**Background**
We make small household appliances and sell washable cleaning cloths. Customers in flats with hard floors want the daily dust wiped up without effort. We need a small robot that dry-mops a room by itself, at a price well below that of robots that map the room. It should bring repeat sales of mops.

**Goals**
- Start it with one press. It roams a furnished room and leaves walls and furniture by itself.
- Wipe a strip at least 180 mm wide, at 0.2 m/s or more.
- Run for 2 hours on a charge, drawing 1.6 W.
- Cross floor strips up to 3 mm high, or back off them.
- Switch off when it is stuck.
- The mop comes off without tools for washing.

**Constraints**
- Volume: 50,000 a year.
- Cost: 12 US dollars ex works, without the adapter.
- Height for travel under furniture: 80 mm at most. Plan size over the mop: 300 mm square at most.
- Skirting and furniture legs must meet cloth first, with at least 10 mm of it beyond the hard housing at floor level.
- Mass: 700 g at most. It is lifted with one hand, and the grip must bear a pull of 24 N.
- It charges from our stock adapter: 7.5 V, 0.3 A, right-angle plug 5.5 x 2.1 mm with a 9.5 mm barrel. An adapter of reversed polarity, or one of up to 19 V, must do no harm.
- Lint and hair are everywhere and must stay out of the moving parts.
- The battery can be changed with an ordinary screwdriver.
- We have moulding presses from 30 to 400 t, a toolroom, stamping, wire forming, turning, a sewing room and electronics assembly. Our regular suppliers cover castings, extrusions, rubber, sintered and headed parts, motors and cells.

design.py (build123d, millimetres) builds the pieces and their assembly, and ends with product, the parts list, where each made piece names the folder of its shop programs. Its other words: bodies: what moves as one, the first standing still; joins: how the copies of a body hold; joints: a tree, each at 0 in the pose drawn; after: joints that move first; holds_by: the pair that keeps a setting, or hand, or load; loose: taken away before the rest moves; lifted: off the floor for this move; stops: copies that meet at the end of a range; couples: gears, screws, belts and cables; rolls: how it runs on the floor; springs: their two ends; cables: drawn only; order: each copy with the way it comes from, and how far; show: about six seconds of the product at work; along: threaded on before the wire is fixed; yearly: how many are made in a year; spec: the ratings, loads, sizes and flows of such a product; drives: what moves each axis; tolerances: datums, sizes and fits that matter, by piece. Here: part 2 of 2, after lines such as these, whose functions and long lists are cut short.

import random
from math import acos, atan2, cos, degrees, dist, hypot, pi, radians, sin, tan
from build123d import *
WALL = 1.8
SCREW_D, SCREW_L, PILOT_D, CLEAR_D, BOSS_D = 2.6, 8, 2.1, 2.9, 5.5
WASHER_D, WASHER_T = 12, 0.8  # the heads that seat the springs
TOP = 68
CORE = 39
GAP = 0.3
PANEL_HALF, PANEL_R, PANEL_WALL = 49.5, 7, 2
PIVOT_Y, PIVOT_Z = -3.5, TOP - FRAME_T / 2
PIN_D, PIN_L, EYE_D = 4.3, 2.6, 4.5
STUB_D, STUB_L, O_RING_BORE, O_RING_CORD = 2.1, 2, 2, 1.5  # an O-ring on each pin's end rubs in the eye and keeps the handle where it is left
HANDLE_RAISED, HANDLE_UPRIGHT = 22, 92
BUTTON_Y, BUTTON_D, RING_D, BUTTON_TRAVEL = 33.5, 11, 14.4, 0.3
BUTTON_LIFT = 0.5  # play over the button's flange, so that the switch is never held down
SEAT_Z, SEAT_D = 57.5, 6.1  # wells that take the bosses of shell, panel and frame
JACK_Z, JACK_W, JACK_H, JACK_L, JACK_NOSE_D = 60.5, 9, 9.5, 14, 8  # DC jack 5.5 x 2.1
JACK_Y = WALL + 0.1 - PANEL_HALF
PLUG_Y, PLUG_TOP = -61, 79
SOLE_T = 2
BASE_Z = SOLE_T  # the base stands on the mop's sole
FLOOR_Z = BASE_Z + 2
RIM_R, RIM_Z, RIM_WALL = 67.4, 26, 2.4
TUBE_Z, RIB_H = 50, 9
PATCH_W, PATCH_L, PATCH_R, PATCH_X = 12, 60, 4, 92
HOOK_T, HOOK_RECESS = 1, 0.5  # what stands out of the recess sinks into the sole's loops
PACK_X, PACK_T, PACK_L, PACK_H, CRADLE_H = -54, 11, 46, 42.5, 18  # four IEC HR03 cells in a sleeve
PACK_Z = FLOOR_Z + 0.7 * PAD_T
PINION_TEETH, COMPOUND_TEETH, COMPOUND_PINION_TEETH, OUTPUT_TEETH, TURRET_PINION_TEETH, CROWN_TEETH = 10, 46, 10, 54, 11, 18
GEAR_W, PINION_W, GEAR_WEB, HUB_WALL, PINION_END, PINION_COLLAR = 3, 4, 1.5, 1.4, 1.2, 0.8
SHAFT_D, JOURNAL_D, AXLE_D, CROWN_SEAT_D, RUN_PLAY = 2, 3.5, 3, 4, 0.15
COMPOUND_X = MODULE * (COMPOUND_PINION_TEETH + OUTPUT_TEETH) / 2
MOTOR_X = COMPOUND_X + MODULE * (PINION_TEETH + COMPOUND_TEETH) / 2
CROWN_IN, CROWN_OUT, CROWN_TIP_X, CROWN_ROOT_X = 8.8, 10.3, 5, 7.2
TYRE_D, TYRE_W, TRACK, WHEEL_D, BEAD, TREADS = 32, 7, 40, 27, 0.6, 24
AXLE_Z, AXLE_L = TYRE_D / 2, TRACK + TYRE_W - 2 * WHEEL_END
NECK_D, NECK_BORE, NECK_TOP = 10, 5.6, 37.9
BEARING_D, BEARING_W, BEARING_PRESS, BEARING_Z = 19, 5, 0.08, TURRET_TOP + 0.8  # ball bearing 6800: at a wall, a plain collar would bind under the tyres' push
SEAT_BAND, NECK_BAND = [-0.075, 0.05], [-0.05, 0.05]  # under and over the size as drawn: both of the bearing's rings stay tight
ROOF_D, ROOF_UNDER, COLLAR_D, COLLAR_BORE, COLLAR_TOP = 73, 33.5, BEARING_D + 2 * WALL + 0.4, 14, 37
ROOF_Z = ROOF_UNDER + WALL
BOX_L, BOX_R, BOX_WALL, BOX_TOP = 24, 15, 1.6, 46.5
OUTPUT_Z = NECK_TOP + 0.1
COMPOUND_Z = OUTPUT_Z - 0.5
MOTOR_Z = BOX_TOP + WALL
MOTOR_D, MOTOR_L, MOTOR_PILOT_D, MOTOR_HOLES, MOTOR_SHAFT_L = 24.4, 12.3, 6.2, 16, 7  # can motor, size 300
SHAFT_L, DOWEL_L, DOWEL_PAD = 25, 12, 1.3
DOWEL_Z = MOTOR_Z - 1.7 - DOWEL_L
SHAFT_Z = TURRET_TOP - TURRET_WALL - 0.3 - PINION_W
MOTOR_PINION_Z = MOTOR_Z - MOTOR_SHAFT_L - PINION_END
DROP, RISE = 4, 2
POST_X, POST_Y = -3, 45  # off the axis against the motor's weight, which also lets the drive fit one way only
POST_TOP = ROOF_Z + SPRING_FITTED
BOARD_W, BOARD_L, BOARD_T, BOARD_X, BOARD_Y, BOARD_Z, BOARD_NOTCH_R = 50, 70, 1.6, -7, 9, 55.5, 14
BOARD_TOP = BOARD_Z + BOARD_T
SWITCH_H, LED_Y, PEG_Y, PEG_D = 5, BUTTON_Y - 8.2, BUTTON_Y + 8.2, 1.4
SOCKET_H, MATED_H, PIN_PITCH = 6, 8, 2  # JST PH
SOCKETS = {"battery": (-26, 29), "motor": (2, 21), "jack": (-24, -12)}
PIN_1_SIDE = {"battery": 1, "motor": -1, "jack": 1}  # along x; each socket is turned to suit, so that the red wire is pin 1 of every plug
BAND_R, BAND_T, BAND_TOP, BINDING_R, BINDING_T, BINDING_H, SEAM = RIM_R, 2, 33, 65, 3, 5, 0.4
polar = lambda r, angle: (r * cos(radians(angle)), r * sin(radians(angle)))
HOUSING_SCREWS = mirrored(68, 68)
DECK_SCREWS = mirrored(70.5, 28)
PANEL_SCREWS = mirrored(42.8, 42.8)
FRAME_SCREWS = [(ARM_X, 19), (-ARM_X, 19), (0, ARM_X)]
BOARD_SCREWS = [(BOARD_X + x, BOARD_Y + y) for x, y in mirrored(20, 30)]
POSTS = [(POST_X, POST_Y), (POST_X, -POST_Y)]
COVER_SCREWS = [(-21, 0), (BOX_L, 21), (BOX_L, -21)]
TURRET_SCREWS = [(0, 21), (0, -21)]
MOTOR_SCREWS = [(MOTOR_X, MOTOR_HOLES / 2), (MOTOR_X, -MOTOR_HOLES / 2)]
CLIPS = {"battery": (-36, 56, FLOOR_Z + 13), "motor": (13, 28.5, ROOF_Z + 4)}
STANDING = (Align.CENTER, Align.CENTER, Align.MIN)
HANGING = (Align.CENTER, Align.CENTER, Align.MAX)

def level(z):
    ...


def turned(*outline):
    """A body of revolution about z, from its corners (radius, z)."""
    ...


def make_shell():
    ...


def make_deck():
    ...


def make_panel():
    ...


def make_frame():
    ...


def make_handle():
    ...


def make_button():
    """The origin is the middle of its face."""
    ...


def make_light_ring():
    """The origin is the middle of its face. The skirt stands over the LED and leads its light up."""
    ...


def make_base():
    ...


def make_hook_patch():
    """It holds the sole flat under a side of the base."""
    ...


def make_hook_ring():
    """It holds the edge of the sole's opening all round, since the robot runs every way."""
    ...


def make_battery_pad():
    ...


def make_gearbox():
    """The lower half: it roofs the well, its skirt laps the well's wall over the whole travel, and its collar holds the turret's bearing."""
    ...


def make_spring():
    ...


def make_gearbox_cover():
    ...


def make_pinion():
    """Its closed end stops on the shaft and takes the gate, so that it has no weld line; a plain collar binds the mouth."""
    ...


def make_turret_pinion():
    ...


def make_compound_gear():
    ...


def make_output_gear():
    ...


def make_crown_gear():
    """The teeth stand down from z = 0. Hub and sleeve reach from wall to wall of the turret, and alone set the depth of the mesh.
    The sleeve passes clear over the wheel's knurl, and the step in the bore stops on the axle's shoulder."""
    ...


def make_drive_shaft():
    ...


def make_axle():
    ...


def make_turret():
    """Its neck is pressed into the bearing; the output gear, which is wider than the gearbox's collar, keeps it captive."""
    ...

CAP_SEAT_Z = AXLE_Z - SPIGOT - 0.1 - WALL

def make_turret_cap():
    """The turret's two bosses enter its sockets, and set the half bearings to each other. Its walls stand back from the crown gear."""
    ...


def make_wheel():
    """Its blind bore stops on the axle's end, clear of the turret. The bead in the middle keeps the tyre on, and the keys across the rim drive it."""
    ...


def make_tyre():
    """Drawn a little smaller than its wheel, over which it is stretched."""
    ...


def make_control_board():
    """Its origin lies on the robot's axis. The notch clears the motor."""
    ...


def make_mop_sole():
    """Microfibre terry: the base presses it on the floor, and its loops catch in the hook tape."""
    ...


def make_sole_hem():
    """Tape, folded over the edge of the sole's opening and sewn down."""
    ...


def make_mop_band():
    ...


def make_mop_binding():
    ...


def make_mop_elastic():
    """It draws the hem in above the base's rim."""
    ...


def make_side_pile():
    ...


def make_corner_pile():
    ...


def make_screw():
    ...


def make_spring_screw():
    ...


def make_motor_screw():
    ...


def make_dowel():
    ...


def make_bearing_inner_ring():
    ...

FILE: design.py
def make_bearing_outer_ring():
    r = BEARING_D / 2
    return turned((6.65, 0), (r - 0.3, 0), (r, 0.3), (r, BEARING_W - 0.3), (r - 0.3, BEARING_W), (6.65, BEARING_W))


def make_o_ring():
    with BuildPart() as ring:
        Torus((O_RING_BORE + O_RING_CORD) / 2, O_RING_CORD / 2)
    return ring.part


MOTOR_TAGS = [(-3, 8), (3, 8)]


def make_motor():
    """The shaft points down from the face at z = 0."""
    with BuildPart() as motor:
        Cylinder(MOTOR_D / 2, MOTOR_L, align=STANDING)
        fillet(motor.edges().filter_by(GeomType.CIRCLE), 0.6)
        Cylinder(MOTOR_PILOT_D / 2, 1.7, align=HANGING)
        Cylinder(SHAFT_D / 2 + 0.03, 2 * (MOTOR_L - 1), mode=Mode.SUBTRACT)
        with GridLocations(0, MOTOR_HOLES, 1, 2):
            Cylinder(1, 3, align=STANDING, mode=Mode.SUBTRACT)
        with Locations(*[(x, y, MOTOR_L) for x, y in MOTOR_TAGS]):
            Box(1.6, 3, 1.6, align=STANDING)
    return motor.part


def make_motor_shaft():
    return turned((0, -MOTOR_SHAFT_L), (0.8, -MOTOR_SHAFT_L), (SHAFT_D / 2, 0.2 - MOTOR_SHAFT_L), (SHAFT_D / 2, MOTOR_L - 1.1), (0, MOTOR_L - 1.1))


def make_motor_capacitor():
    """A ceramic disc, lying on the motor's end with a leg to each tag."""
    with BuildPart() as capacitor:
        Cylinder(2.8, 2, align=STANDING)
        fillet(capacitor.edges().filter_by(GeomType.CIRCLE), 0.8)
        for x, y in MOTOR_TAGS:
            with BuildSketch(level(0.75)):
                Polygon((x / 3 - 0.25, 1), (x / 3 + 0.25, 1), (x + 0.25, y - 1.5), (x - 0.25, y - 1.5), align=None)
            extrude(amount=0.5)
    return capacitor.part


def make_battery():
    cell = (PACK_H - PACK_T) / 3
    with BuildPart() as pack:
        with BuildSketch(Plane.XZ):
            with Locations((0, PACK_H / 2)):
                with GridLocations(0, cell, 1, 4):
                    RectangleRounded(PACK_T, PACK_T, 4)
                Rectangle(PACK_T - 2, 3 * cell)
        extrude(amount=PACK_L / 2, both=True)
    return pack.part


JACK_TAGS = [(x, JACK_L - 3.5, -JACK_H / 2 - 3.5) for x in (-2.2, 2.2)]
BARREL_D, BARREL_L, CENTRE_PIN_D = 5.5, 9.5, 2.1  # IEC 60130-10 type A


def make_jack():
    """The origin is on its axis, at the shoulder behind the nose."""
    with BuildPart() as jack:
        Box(JACK_W, JACK_L, JACK_H, align=(Align.CENTER, Align.MIN, Align.CENTER))
        with Locations(Plane.XZ):
            Cylinder(JACK_NOSE_D / 2, WALL, align=STANDING)
            add(turned((0, WALL), (BARREL_D / 2 + 0.4, WALL), (BARREL_D / 2 + 0.05, WALL - 0.4), (BARREL_D / 2 + 0.05, WALL + 0.1 - BARREL_L),
                       (1, WALL + 0.1 - BARREL_L), (1, 0), (0, 0.5)), mode=Mode.SUBTRACT)
        with Locations(*JACK_TAGS):
            Box(2, 0.5, 3.5, align=STANDING)
    return jack.part


def make_charging_plug():
    """A right-angle plug; the origin is on the barrel's axis, under the ribbed strain relief."""
    nose, top = -PLUG_Y - PANEL_HALF, PLUG_TOP - JACK_Z
    with BuildPart() as plug:
        add(turned((0, -4.5), (3.6, -4.5), (4.6, -3.5), (4.6, 5.5), (3.8, 8), (3, 8), (2, top), (0, top)))
        for k in range(5):
            z, r = 8.8 + 2 * k, 3.7 - 0.25 * k
            add(turned((0, z), (r, z), (r - 0.1, z + 1.2), (0, z + 1.2)))
        with Locations(Location((0, 0, 0), (-90, 0, 0))):
            add(turned((0, 0), (4.3, 0), (4.3, nose - 0.5), (3.8, nose), (BARREL_D / 2, nose), (BARREL_D / 2, nose + BARREL_L),
                       (CENTRE_PIN_D / 2, nose + BARREL_L), (CENTRE_PIN_D / 2, nose + 0.5), (0, nose + 0.5)))
    return plug.part


def make_switch():
    with BuildPart() as switch:
        Box(6, 6, 3.5, align=STANDING)
        with GridLocations(7.4, 4.5, 2, 2):
            Box(1.6, 0.7, 0.3, align=STANDING)
        with Locations((0, 0, 2 - BUTTON_TRAVEL)):
            Cylinder(1.8, 3, align=STANDING, mode=Mode.SUBTRACT)
    return switch.part


def make_switch_plunger():
    return turned((0, 2), (1.75, 2), (1.75, SWITCH_H), (0, SWITCH_H))


def make_socket():
    """It hangs under the board; the slot keys the plug."""
    with BuildPart() as socket:
        Box(5.9, 4.5, SOCKET_H, align=HANGING)
        with Locations((0, 0, -1.2)):
            Box(4.9, 3.5, SOCKET_H, align=HANGING, mode=Mode.SUBTRACT)
        with Locations((0, 2, -2.5)):
            Box(1.2, 1, SOCKET_H, align=HANGING, mode=Mode.SUBTRACT)
    return socket.part


def make_lead_plug():
    with BuildPart() as plug:
        with Locations((0, 0, -MATED_H)):
            Box(5.8, 4.5, MATED_H - SOCKET_H, align=STANDING)
            Box(4.94, 3.5, MATED_H - 1.3, align=STANDING)
        with Locations((0, 2, -MATED_H)):
            Box(1, 0.5, MATED_H - 2.7, align=STANDING)
    return plug.part


if __name__ == "__main__":
    screw, spring, spring_screw, wheel, tyre, patch = make_screw(), make_spring(), make_spring_screw(), make_wheel(), make_tyre(), make_hook_patch()
    side_pile, corner_pile, socket, lead_plug, motor_screw = make_side_pile(), make_corner_pile(), make_socket(), make_lead_plug(), make_motor_screw()
    from_above = lambda places, z: [Location((x, y, z)) for x, y in places]
    from_below = lambda places, z: [Location((x, y, z), (180, 0, 0)) for x, y in places]
    quarters = [Location((0, 0, 0), (0, 0, 90 * k)) for k in range(4)]
    socket_places = [Location((x, y, BOARD_Z), (0, 0, 0 if PIN_1_SIDE[name] > 0 else 180)) for name, (x, y) in SOCKETS.items()]
    wheel_places = [Location((side * TRACK / 2, 0, AXLE_Z), (0, side * 90, 0)) for side in (1, -1)]
    assembly = Compound(children=[
        Location() * make_base(),  # Base-1
        Location() * make_shell(),  # Shell-1
        Location() * make_deck(),  # Deck-1
        Location() * make_panel(),  # Panel-1
        Location() * make_frame(),  # Frame-1
        Location((0, PIVOT_Y, PIVOT_Z), (-HANDLE_RAISED, 0, 0)) * make_handle(),  # Handle-1
        *[Location((side * (PANEL_HALF + GAP - PIN_L - O_RING_CORD / 2), PIVOT_Y, PIVOT_Z), (0, 90, 0)) * make_o_ring() for side in (1, -1)],  # O-ring
        Location((0, BUTTON_Y, TOP)) * make_button(),  # Button-1
        Location((0, BUTTON_Y, TOP)) * make_light_ring(),  # Light ring-1
        Location((0, 0, BOARD_Z)) * make_control_board(),  # Control board-1
        Location((0, BUTTON_Y, BOARD_TOP)) * make_switch(),  # Switch-1
        Location((0, BUTTON_Y, BOARD_TOP)) * make_switch_plunger(),  # Switch plunger-1
        *[place * socket for place in socket_places],  # Socket
        *[place * lead_plug for place in socket_places],  # Lead plug
        Location((0, JACK_Y, JACK_Z)) * make_jack(),  # Jack-1
        Location((0, PLUG_Y, JACK_Z)) * make_charging_plug(),  # Charging plug-1
        Location((PACK_X, 0, PACK_Z)) * make_battery(),  # Battery-1
        Location((PACK_X, 0, FLOOR_Z)) * make_battery_pad(),  # Battery pad-1
        Location() * make_gearbox(),  # Gearbox-1
        Location() * make_gearbox_cover(),  # Gearbox cover-1
        Location((MOTOR_X, 0, MOTOR_Z)) * make_motor(),  # Motor-1
        Location((MOTOR_X, 0, MOTOR_Z)) * make_motor_shaft(),  # Motor shaft-1
        Location((MOTOR_X, 0, MOTOR_Z + MOTOR_L)) * make_motor_capacitor(),  # Motor capacitor-1
        Location((MOTOR_X, 0, MOTOR_PINION_Z), (0, 0, 180 / PINION_TEETH)) * make_pinion(),  # Pinion-1
        Location((COMPOUND_X, 0, COMPOUND_Z)) * make_compound_gear(),  # Compound gear-1
        Location((COMPOUND_X, 0, DOWEL_Z)) * make_dowel(),  # Dowel-1
        Location((0, 0, OUTPUT_Z)) * make_output_gear(),  # Output gear-1
        Location((0, 0, SHAFT_Z)) * make_drive_shaft(),  # Drive shaft-1
        Location((0, 0, SHAFT_Z)) * make_turret_pinion(),  # Turret pinion-1
        Location() * make_turret(),  # Turret-1
        Location() * make_turret_cap(),  # Turret cap-1
        Location((0, 0, BEARING_Z)) * make_bearing_inner_ring(),  # Bearing inner ring-1
        Location((0, 0, BEARING_Z)) * make_bearing_outer_ring(),  # Bearing outer ring-1
        *[place * spring for place in from_above(POSTS, ROOF_Z)],  # Spring
        Location((-AXLE_L / 2, 0, AXLE_Z), (0, 90, 0)) * make_axle(),  # Axle-1
        Location((CROWN_ROOT_X, 0, AXLE_Z), (0, 90, 0)) * make_crown_gear(),  # Crown gear-1
        *[place * wheel for place in wheel_places],  # Wheel
        *[place * tyre for place in wheel_places],  # Tyre
        *[turn * Location((PATCH_X, 0, BASE_Z + HOOK_RECESS - HOOK_T)) * patch for turn in quarters],  # Hook patch
        Location((0, 0, BASE_Z + HOOK_RECESS - HOOK_T)) * make_hook_ring(),  # Hook ring-1
        Location() * make_mop_sole(),  # Mop sole-1
        Location() * make_sole_hem(),  # Sole hem-1
        Location((0, 0, SOLE_T)) * make_mop_band(),  # Mop band-1
        Location((0, 0, BAND_TOP)) * make_mop_binding(),  # Mop binding-1
        Location((0, 0, RIM_Z)) * make_mop_elastic(),  # Mop elastic-1
        *[turn * Location((CORE, CORE, 0)) * side_pile for turn in quarters],  # Side pile
        *[turn * Location((CORE, CORE, 0)) * corner_pile for turn in quarters],  # Corner pile
        *[place * screw for place in from_below(HOUSING_SCREWS, TUBE_Z - WALL)],  # Housing screw
        *[place * screw for place in from_below(DECK_SCREWS, SEAT_Z - WALL)],  # Deck screw
        *[place * screw for place in from_below(PANEL_SCREWS, SEAT_Z - WALL)],  # Panel screw
        *[place * screw for place in from_below(FRAME_SCREWS, SEAT_Z - WALL)],  # Frame screw
        *[place * screw for place in from_below(BOARD_SCREWS, BOARD_Z)],  # Board screw
        *[place * spring_screw for place in from_above(POSTS, POST_TOP)],  # Spring screw
        *[place * screw for place in from_above(COVER_SCREWS, MOTOR_Z)],  # Cover screw
        *[place * screw for place in from_below(TURRET_SCREWS, CAP_SEAT_Z)],  # Turret screw
        *[place * motor_screw for place in from_below(MOTOR_SCREWS, BOX_TOP)],  # Motor screw, thread lock
    ])


numbered = lambda name, count: [f"{name}-{k + 1}" for k in range(count)]
UP, DOWN = [0, 0, 1], [0, 0, -1]
WIRE_D = 1.3
UNPLUGGED, RUN, RUN_TURNS = 320, pi * TYRE_D, 360 * CROWN_TEETH / TURRET_PINION_TEETH  # RUN is one turn of the wheels, RUN_TURNS the same at the drive shaft


def lead(*route, on_drive=0):
    """A red and a black wire of 26 AWG, side by side along (point, direction, offset to each side); the first points may ride on the drive."""
    return [{"d": WIRE_D, "finish": finish, "through": [["drive" if k < on_drive else "chassis", [p + side * s for p, s in zip(point, offset)], way]
                                                        for k, (point, way, offset) in enumerate(route)]}
            for side, finish in ((1, "red plastic"), (-1, "black plastic"))]


def into_socket(name):
    x, y = SOCKETS[name]
    return (x, y, BOARD_Z - MATED_H), UP, (PIN_1_SIDE[name] * PIN_PITCH / 2, 0, 0)


TAPPING = {"bought": f"TAPPING {SCREW_D}x{SCREW_L}"}
MOTOR = "brushed DC motor, size 300, 24.4 x 12.3, knurled shaft, 4.8 V 6000 rpm, 0.9 mN m rated, 4 mN m at stall"
SWITCH = "tact switch 6 x 6 x 5, surface mount, 3.5 N"
PILE = {"bought": "microfibre shag pile trim, 32 wide, by the metre", "material": "fabric", "finish": "#c4a98c fabric"}
MOP_CLOTH = {"material": "fabric", "finish": "#c4a98c fabric"}
ACETAL = {"material": "acetal (POM)", "finish": "white plastic"}
NYLON = {"material": "PA6", "finish": "#e6dfc8 plastic"}
STEEL_WIRE = {"material": "cold-heading steel C10C", "finish": "nickel"}

product = {
    "name": "Floor mopping robot",
    "yearly": 50000,
    "pieces": {
        "Shell": {"folder": "shell", "material": "ABS", "finish": "#eef0ec plastic"},
        "Deck": {"folder": "deck", "material": "ABS", "finish": "#1a1c1e plastic"},
        "Panel": {"folder": "panel", "material": "ABS", "finish": "#0e0e0e plastic"},
        "Frame": {"folder": "frame", "material": "ABS", "finish": "#5a524e plastic"},
        "Handle": {"folder": "handle", "material": "ABS", "finish": "#5a524e plastic"},
        "Button": {"folder": "button", "material": "ABS", "finish": "#0e0e0e plastic"},
        "Light ring": {"folder": "light_ring", "material": "PC", "finish": "#3c6cff plastic"},  # milky, and blue only when lit
        "Base": {"folder": "base", "material": "ABS", "finish": "#d8dad6 plastic"},
        "Gearbox": {"folder": "gearbox", "material": "acetal (POM)", "finish": "#8a8c8e plastic"},
        "Gearbox cover": {"folder": "gearbox_cover", "material": "acetal (POM)", "finish": "#8a8c8e plastic"},
        "Pinion": {"folder": "pinion", **ACETAL},
        "Turret pinion": {"folder": "turret_pinion", **ACETAL},
        "Compound gear": {"folder": "compound_gear", **NYLON},
        "Output gear": {"folder": "output_gear", **ACETAL},
        "Crown gear": {"folder": "crown_gear", **NYLON},
        "Drive shaft": {"folder": "drive_shaft", **STEEL_WIRE},
        "Axle": {"folder": "axle", **STEEL_WIRE},
        "Turret": {"folder": "turret", "material": "PA6", "finish": "#4a4c4e plastic"},
        "Turret cap": {"folder": "turret_cap", "material": "PA6", "finish": "#4a4c4e plastic"},
        "Wheel": {"folder": "wheel", **ACETAL},
        "Tyre": {"folder": "tyre", "material": "TPE", "finish": "grey rubber"},
        "Control board": {"folder": "control_board", "material": "FR4", "finish": "#1f6b3a plastic"},
        "Battery pad": {"folder": "battery_pad", "material": "foam", "finish": "black foam"},
        "Hook patch": {"folder": "hook_patch", "material": "fabric", "finish": "white fabric"},
        "Hook ring": {"folder": "hook_ring", "material": "fabric", "finish": "white fabric"},
        "Spring": {"folder": "spring", "material": "stainless steel 304", "finish": "steel"},
        "Mop sole": {"folder": "mop_sole", **MOP_CLOTH},
        "Sole hem": {"bought": "polyester binding tape 16 wide, by the metre", "material": "fabric", "finish": "#bfae98 fabric", "grams": 1},
        "Mop band": {"folder": "mop_band", **MOP_CLOTH},
        "Mop binding": {"folder": "mop_binding", "material": "fabric", "finish": "#bfae98 fabric"},
        "Mop elastic": {"bought": "braided elastic 7 wide, by the metre", "material": "rubber", "finish": "white fabric", "grams": 4},
        "Side pile": {**PILE, "grams": 3},
        "Corner pile": {**PILE, "grams": 4},
        "Motor": {"bought": MOTOR, "finish": "zinc steel", "grams": 21.5,
                  "threads": [{"male": False, "d": 2, "pitch": 0.4, "from": [0, y, 0], "to": [0, y, 3]} for _, y in MOTOR_SCREWS]},
        "Motor shaft": {"bought": MOTOR, "finish": "steel", "grams": 0.5},
        "Motor capacitor": {"bought": "ceramic disc capacitor 100 nF 50 V, for brush suppression", "finish": "#c8782a plastic", "grams": 0.2},
        "Battery": {"bought": "NiMH battery pack, 4 x AAA, 4.8 V 0.8 Ah, with PTC strap and lead", "finish": "#2f8f4a plastic", "grams": 52},
        "Jack": {"bought": "DC jack 5.5 x 2.1 with solder tags, 2 A", "finish": "black plastic", "grams": 1.6},
        "Charging plug": {"bought": "right-angle DC plug 5.5 x 2.1 on the lead of a 7.5 V 0.3 A adapter", "finish": "#141414 plastic", "grams": 4},
        "Switch": {"bought": SWITCH, "finish": "black plastic", "grams": 0.2},
        "Switch plunger": {"bought": SWITCH, "finish": "black plastic", "grams": 0.05},
        "Socket": {"bought": "JST PH header B2B-PH-K, 2 pins, 2 A", "finish": "white plastic", "grams": 0.1},
        "Lead plug": {"bought": "JST PH plug PHR-2 with crimp contacts, 2 A", "finish": "white plastic", "grams": 0.1},
        "Dowel": {"bought": f"ISO2338 {SHAFT_D}x{DOWEL_L}"},
        "O-ring": {"bought": f"ORING {O_RING_BORE}x{O_RING_CORD}"},
        "Bearing inner ring": {"bought": "BEARING 6800"},
        "Bearing outer ring": {"bought": "BEARING 6800"},
        "Housing screw": TAPPING, "Deck screw": TAPPING, "Panel screw": TAPPING, "Frame screw": TAPPING,
        "Board screw": TAPPING, "Cover screw": TAPPING, "Turret screw": TAPPING,
        "Spring screw": {"bought": f"washer-head tapping screw for plastics {SCREW_D} x {SCREW_L}, washer {WASHER_D}", "finish": "zinc steel", "grams": 1.1,
                         "threads": [{"male": True, "d": SCREW_D, "pitch": -1.17, "from": [0, 0, 0], "to": [0, 0, -SCREW_L]}]},
        "Motor screw, thread lock": {"bought": "ISO7045 M2x4"},
    },
    "bodies": {
        "chassis": ["Base-1"],
        "handle": ["Handle-1", *numbered("O-ring", 2)],
        "button": ["Button-1", "Switch plunger-1"],  # the button only rests on the plunger, which doesn't follow it up into its play
        "plug": ["Charging plug-1"],
        "drive": ["Gearbox-1", "Gearbox cover-1", "Motor-1", "Motor capacitor-1", "Dowel-1", "Bearing outer ring-1",
                  *numbered("Cover screw", 3), *numbered("Motor screw, thread lock", 2)],
        "turret": ["Turret-1", "Turret cap-1", "Bearing inner ring-1", *numbered("Turret screw", 2)],
        "axle": ["Axle-1", "Crown gear-1", *numbered("Wheel", 2), *numbered("Tyre", 2)],
        "drive shaft": ["Drive shaft-1", "Output gear-1", "Turret pinion-1"],
        "compound gear": ["Compound gear-1"],
        "rotor": ["Motor shaft-1", "Pinion-1"],
    },
    "joins": [
        ["Pinion-1", "Motor shaft-1", "press"], ["Turret pinion-1", "Drive shaft-1", "press"], ["Output gear-1", "Drive shaft-1", "press"],
        ["Crown gear-1", "Axle-1", "press"], ["Dowel-1", "Gearbox-1", "press"],
        ["Bearing inner ring-1", "Turret-1", "press"], ["Bearing outer ring-1", "Gearbox-1", "press"],
        *[[wheel, "Axle-1", "press"] for wheel in numbered("Wheel", 2)],
        *[[tyre, wheel, "press"] for tyre, wheel in zip(numbered("Tyre", 2), numbered("Wheel", 2))],
        *[[ring, "Handle-1", "press"] for ring in numbered("O-ring", 2)],
        ["Motor capacitor-1", "Motor-1", "solder"], ["Switch-1", "Control board-1", "solder"],
        *[[socket, "Control board-1", "solder"] for socket in numbered("Socket", 3)],
        *[[plug, socket, "press"] for plug, socket in zip(numbered("Lead plug", 3), numbered("Socket", 3))],
        ["Battery pad-1", "Base-1", "glue"],
        # The mop counts with the chassis. It is held only by its elastic and the hook tape, and is pulled off for washing
        *[[tape, "Base-1", "glue"] for tape in ("Hook ring-1", *numbered("Hook patch", 4))],
        ["Sole hem-1", "Mop sole-1", "sew"],
        *[[cloth, "Mop band-1", "sew"] for cloth in ("Mop sole-1", "Mop binding-1", "Mop elastic-1", *numbered("Side pile", 4), *numbered("Corner pile", 4))],
    ],
    "joints": [
        {"name": "plug", "type": "slide", "on": "chassis", "moves": "plug", "at": [0, PLUG_Y, JACK_Z], "axis": [0, -1, 0], "range": [0, UNPLUGGED + 2 * RUN], "loose": True},
        {"name": "handle", "type": "hinge", "on": "chassis", "moves": "handle", "at": [0, PIVOT_Y, PIVOT_Z], "axis": [-1, 0, 0],
         "range": [-HANDLE_RAISED, HANDLE_UPRIGHT - HANDLE_RAISED], "holds_by": ["O-ring-1", "Panel-1"], "after": {"plug": UNPLUGGED}},
        {"name": "button", "type": "slide", "on": "chassis", "moves": "button", "at": [0, BUTTON_Y, TOP], "axis": DOWN, "range": [-BUTTON_LIFT, BUTTON_TRAVEL],
         "holds_by": ["Switch plunger-1", "Switch-1"]},
        {"name": "suspension", "type": "slide", "on": "chassis", "moves": "drive", "at": [POST_X, POST_Y, ROOF_UNDER], "axis": DOWN, "range": [-RISE, DROP], "lifted": True},
        {"name": "drive shaft", "type": "hinge", "on": "drive", "moves": "drive shaft", "at": [0, 0, NECK_TOP], "axis": UP},
        # The turret is a differential. While the tyres hold it straight, the drive shaft turns in it and drives the wheels; when they slip at a wall,
        # the shaft carries it round. It runs in the gearbox's ball bearing, on the shaft's axis, but its angle counts from the shaft
        {"name": "swivel", "type": "hinge", "on": "drive shaft", "moves": "turret", "at": [0, 0, BEARING_Z + BEARING_W / 2], "axis": UP},
        {"name": "wheels", "type": "hinge", "on": "turret", "moves": "axle", "at": [0, 0, AXLE_Z], "axis": [-1, 0, 0]},
        {"name": "compound gear", "type": "hinge", "on": "drive", "moves": "compound gear", "at": [COMPOUND_X, 0, COMPOUND_Z + PINION_W], "axis": UP},
        {"name": "rotor", "type": "hinge", "on": "drive", "moves": "rotor", "at": [MOTOR_X, 0, MOTOR_Z], "axis": UP},
    ],
    "stops": [
        {"joint": "handle", "at": -HANDLE_RAISED, "between": ["Handle-1", "Deck-1"]},
        {"joint": "handle", "at": HANDLE_UPRIGHT - HANDLE_RAISED, "between": ["Handle-1", "Deck-1"]},
        {"joint": "button", "at": -BUTTON_LIFT, "between": ["Button-1", "Light ring-1"]},
        {"joint": "button", "at": BUTTON_TRAVEL, "between": ["Switch plunger-1", "Switch-1"]},
        {"joint": "suspension", "at": -RISE, "between": ["Gearbox-1", "Spring screw-1"]},
        {"joint": "suspension", "at": DROP, "between": ["Gearbox-1", "Base-1"]},
    ],
    "springs": [{"copy": spring, "from": ["drive", [x, y, ROOF_Z]], "to": ["chassis", [x, y, POST_TOP]]} for spring, (x, y) in zip(numbered("Spring", 2), POSTS)],
    "couples": [
        {"follows": "wheels", "drive": "swivel", "ratio": -TURRET_PINION_TEETH / CROWN_TEETH, "between": ["Crown gear-1", "Turret pinion-1"]},
        {"follows": "compound gear", "drive": "drive shaft", "ratio": -OUTPUT_TEETH / COMPOUND_PINION_TEETH, "between": ["Compound gear-1", "Output gear-1"]},
        {"follows": "rotor", "drive": "compound gear", "ratio": -COMPOUND_TEETH / PINION_TEETH, "between": ["Pinion-1", "Compound gear-1"]},
    ],
    # 24.8:1 from the motor to the drive shaft, 1.64:1 on to the wheels, which turn at 148 rpm: 0.25 m/s. The shaft needs about 8 mN m
    # to mop, and 21 to 31 while the tyres slip at a wall. That swivels the turret against 2.5 mN m of friction, even with 70% of the load on one tyre.
    "drives": [{"joint": "drive shaft", "by": ["Motor-1", "Motor shaft-1"], "rated": 0.016, "peak": 0.071, "speed": 1450}],
    "rolls": {"along": [0, 1, 0], "wheels": [["wheels", "Tyre-1"], ["wheels", "Tyre-2"]], "driven_by": "wheels"},
    # Rails: battery 4.8 V, 0.7 A at stall, behind a resettable fuse; 3.3 V, 20 mA, from the board's regulator; charger 7.5 V, 0.15 A at most,
    # behind a resettable fuse and a diode of its own, and locked out above 9.7 V.
    # Battery: first lead, to J1. Motor: low-side MOSFET with flyback diode and shunt, second lead, from J2. Jack: third lead, to J3.
    # The button, LED and sounder sit on the board; the button, the charger, a stall or ten seconds of slipping tyres makes the controller cut the MOSFET.
    "cables": [
        *lead(((PACK_X, PACK_L / 2, 46), [0, 1, 0], (-0.8, 0, 0)), ((PACK_X, 48, 30), [0, 1, -1], (-0.8, 0, 0)), (CLIPS["battery"], [1, 0, 0], (0, 0.8, 0)),
              ((-16, 72, 20), [0, 1, 0], (-0.8, 0, 0)), ((-30, 88, 24), [-1, 0, 0], (0, -0.8, 0)), ((-42, 70, 32), [0.2, -1, 0.3], (0.8, 0, 0)),
              ((-27, 44, 37), [0.2, -1, 0], (0.8, 0, 0)), into_socket("battery")),
        *lead(((MOTOR_X, 9.5, MOTOR_Z + MOTOR_L + 0.9), [0, 1, 0], (3, 0, 0)), ((32, 24, 54), [0, 0.6, -1], (0.8, 0, 0)), ((25, 29, 42), [-1, 0, -0.7], (0.3, 0.8, 0)),
              (CLIPS["motor"], [-1, 0, 0], (0, 0.8, 0)), ((-8, 31, 40), [-1, 0.4, 0], (0.3, 0.75, 0)), ((-16, 48, 39), [0.1, 1, -0.2], (0.8, 0, 0)),
              ((-4, 72, 31), [0.5, 1, -0.2], (0.8, 0, 0)), ((18, 88, 27), [1, 0, 0], (0, -0.8, 0)), ((32, 68, 33), [-0.2, -1, 0.3], (-0.8, 0, 0)),
              ((8, 36, 43.5), [-0.5, -1, 0], (-0.8, 0, 0)), into_socket("motor"), on_drive=4),
        *lead(((0, JACK_Y + JACK_TAGS[0][1], JACK_Z + JACK_TAGS[0][2]), DOWN, (2.2, 0, 0)), ((-8, -31, 42), [-1, 0.6, -0.3], (0.4, 0.7, 0)),
              ((-22, -20, 40), [-0.5, 1, 0], (0.8, 0.3, 0)), into_socket("jack")),
        {"d": 2.8, "finish": "black rubber", "through": [
            ["plug", [0, PLUG_Y, PLUG_TOP], UP], ["plug", [2, -64, 102], [0.2, 0, 1]], ["plug", [17, -40, 113], [0.35, 1, -0.1]], ["plug", [24, 5, 112], [0, 1, 0]],
            ["plug", [21, 40, 104], [0, 1, -0.6]], ["plug", [27, 88, 67], [0.25, 1, -0.6]], ["plug", [62, 182, 1.4], [0.8, 1, 0]]]},
    ],
    "order": [
        {"group": "axle", "steps": [
            {"put": ["Axle-1"]},
            {"put": ["Crown gear-1"], "from": [-1, 0, 0], "travel": 40},
            {"group": "right wheel", "steps": [{"put": ["Wheel-1"]}, {"put": ["Tyre-1"], "from": [1, 0, 0], "travel": 10}]},
            {"put": ["@right wheel"], "from": [1, 0, 0], "travel": 12},
            {"group": "left wheel", "steps": [{"put": ["Wheel-2"]}, {"put": ["Tyre-2"], "from": [-1, 0, 0], "travel": 10}]},
            {"put": ["@left wheel"], "from": [-1, 0, 0], "travel": 12}]},
        {"group": "shaft", "steps": [{"put": ["Drive shaft-1"]}, {"put": ["Turret pinion-1"], "from": DOWN, "travel": 8}]},
        {"group": "motor", "steps": [
            {"put": ["Motor-1", "Motor shaft-1"]},
            {"put": ["Motor capacitor-1"], "from": UP, "travel": 5},
            {"put": ["Gearbox cover-1"], "from": DOWN, "travel": 12},
            {"put": numbered("Motor screw, thread lock", 2), "from": DOWN, "travel": 8},
            {"put": ["Pinion-1"], "from": DOWN, "travel": 8}]},
        {"group": "drive", "steps": [
            {"put": ["Gearbox-1"]},
            {"put": ["Dowel-1"], "from": UP, "travel": 15},
            {"put": ["Bearing inner ring-1", "Bearing outer ring-1"], "from": DOWN, "travel": 8},
            {"put": ["Turret-1"], "from": DOWN, "travel": 25},  # a tube through the collar backs the inner ring
            {"put": ["@shaft"], "from": DOWN, "travel": 40},
            {"put": ["Output gear-1"], "from": UP, "travel": 12},  # down to the shoulder, with an anvil under the shaft in the open turret
            {"put": ["@axle"], "from": DOWN, "travel": 20},
            {"put": ["Turret cap-1"], "from": DOWN, "travel": 20},
            {"put": numbered("Turret screw", 2), "from": DOWN, "travel": 20},
            {"put": ["Compound gear-1"], "from": UP, "travel": 12},
            {"put": ["@motor"], "from": UP, "travel": 12},
            {"put": numbered("Cover screw", 3), "from": UP, "travel": 12}]},
        {"group": "board", "steps": [
            {"put": ["Control board-1"]},
            {"put": ["Switch-1", "Switch plunger-1"], "from": UP, "travel": 5},
            {"put": numbered("Socket", 3), "from": DOWN, "travel": 5}]},
        {"group": "handle", "steps": [
            {"put": ["Handle-1"]},
            {"put": ["O-ring-1"], "from": [-1, 0, 0], "travel": 5},
            {"put": ["O-ring-2"], "from": [1, 0, 0], "travel": 5}]},
        {"group": "deck", "steps": [
            {"put": ["Deck-1"]},
            {"put": ["Jack-1"], "from": UP, "travel": 18},
            {"put": ["@handle"], "from": UP, "travel": 10},
            {"put": ["Panel-1"], "path": [[0, 0, 7], [0, 10, 0], [0, 0, 30]]},
            {"put": ["Frame-1"], "from": UP, "travel": 12},
            {"put": numbered("Frame screw", 3) + numbered("Panel screw", 4), "from": DOWN, "travel": 12},
            {"put": ["Light ring-1"], "from": DOWN, "travel": 15},
            {"put": ["Button-1"], "from": DOWN, "travel": 15},
            {"put": ["@board"], "from": DOWN, "travel": 15},
            {"put": numbered("Board screw", 4), "from": DOWN, "travel": 12}]},
        {"group": "top", "steps": [
            {"put": ["Shell-1"]},
            {"put": ["@deck"], "from": DOWN, "travel": 70},
            {"put": numbered("Deck screw", 4), "from": DOWN, "travel": 12},
            # The plugs of battery and motor hang on their leads, and go in while the top lies beside the base
            {"put": numbered("Lead plug", 3), "from": DOWN, "travel": 10}]},
        {"group": "mop", "steps": [
            {"put": ["Mop sole-1"]},
            {"put": ["Sole hem-1"], "from": UP, "travel": 10},
            {"put": ["Mop band-1"], "from": UP, "travel": 10},
            {"put": ["Mop elastic-1"], "from": UP, "travel": 10},
            {"put": ["Mop binding-1"], "from": UP, "travel": 10},
            *[{"put": [name], "from": [*polar(1, 90 * k), 0], "travel": 20} for k, name in enumerate(numbered("Side pile", 4))],
            *[{"put": [name], "from": [*polar(1, 45 + 90 * k), 0], "travel": 20} for k, name in enumerate(numbered("Corner pile", 4))]]},
        {"put": ["Base-1"]},
        {"put": ["Battery pad-1"], "from": UP, "travel": 25},
        {"put": ["@drive"], "from": UP, "travel": 50},
        {"put": numbered("Spring", 2), "from": UP, "travel": 15},
        {"put": numbered("Spring screw", 2), "from": UP, "travel": 12},
        {"put": ["Battery-1"], "from": UP, "travel": 25},
        {"put": ["@top"], "from": UP, "travel": 50},
        {"put": numbered("Housing screw", 4), "from": DOWN, "travel": 55},
        {"put": ["Hook ring-1", *numbered("Hook patch", 4)], "from": DOWN, "travel": 5},
        {"put": ["@mop"], "from": DOWN, "travel": 45},
        {"put": ["Charging plug-1"], "path": [[0, -10, 0], [0, -10, 10]]},
    ],
    "show": [
        {"light": True, "seconds": 0.3},
        {"move": {"plug": UNPLUGGED}, "seconds": 0.6},
        {"move": {"handle": HANDLE_UPRIGHT - HANDLE_RAISED}, "seconds": 0.6},
        {"move": {"handle": -HANDLE_RAISED}, "seconds": 0.7},
        {"move": {"button": BUTTON_TRAVEL}, "seconds": 0.2},
        {"move": {"button": 0}, "seconds": 0.2},
        {"move": {"drive shaft": RUN_TURNS, "swivel": -RUN_TURNS, "plug": UNPLUGGED + RUN}, "seconds": 1.2, "steady": True},
        {"move": {"drive shaft": RUN_TURNS + 360}, "seconds": 1, "steady": True},
        {"move": {"drive shaft": 2 * RUN_TURNS + 360, "swivel": -2 * RUN_TURNS, "plug": UNPLUGGED + 2 * RUN}, "seconds": 1.2, "steady": True},
    ],
    "tolerances": {
        "Gearbox": {"features": [{"at": [(BEARING_D - BEARING_PRESS) / 2, 0, BEARING_Z + BEARING_W / 2], "size": SEAT_BAND}]},
        "Turret": {"features": [{"at": [(NECK_D + BEARING_PRESS) / 2, 0, BEARING_Z + BEARING_W / 2], "size": NECK_BAND}]},
    },
    "spec": {"grams": 550, "volts": 4.8, "watts": 1.6, "run_hours": 2,
             "loads": [{"on": "Handle-1", "newtons": 24, "way": [0, -cos(radians(HANDLE_RAISED)), sin(radians(HANDLE_RAISED))]}]},  # four times its weight, along the handle's arms
}
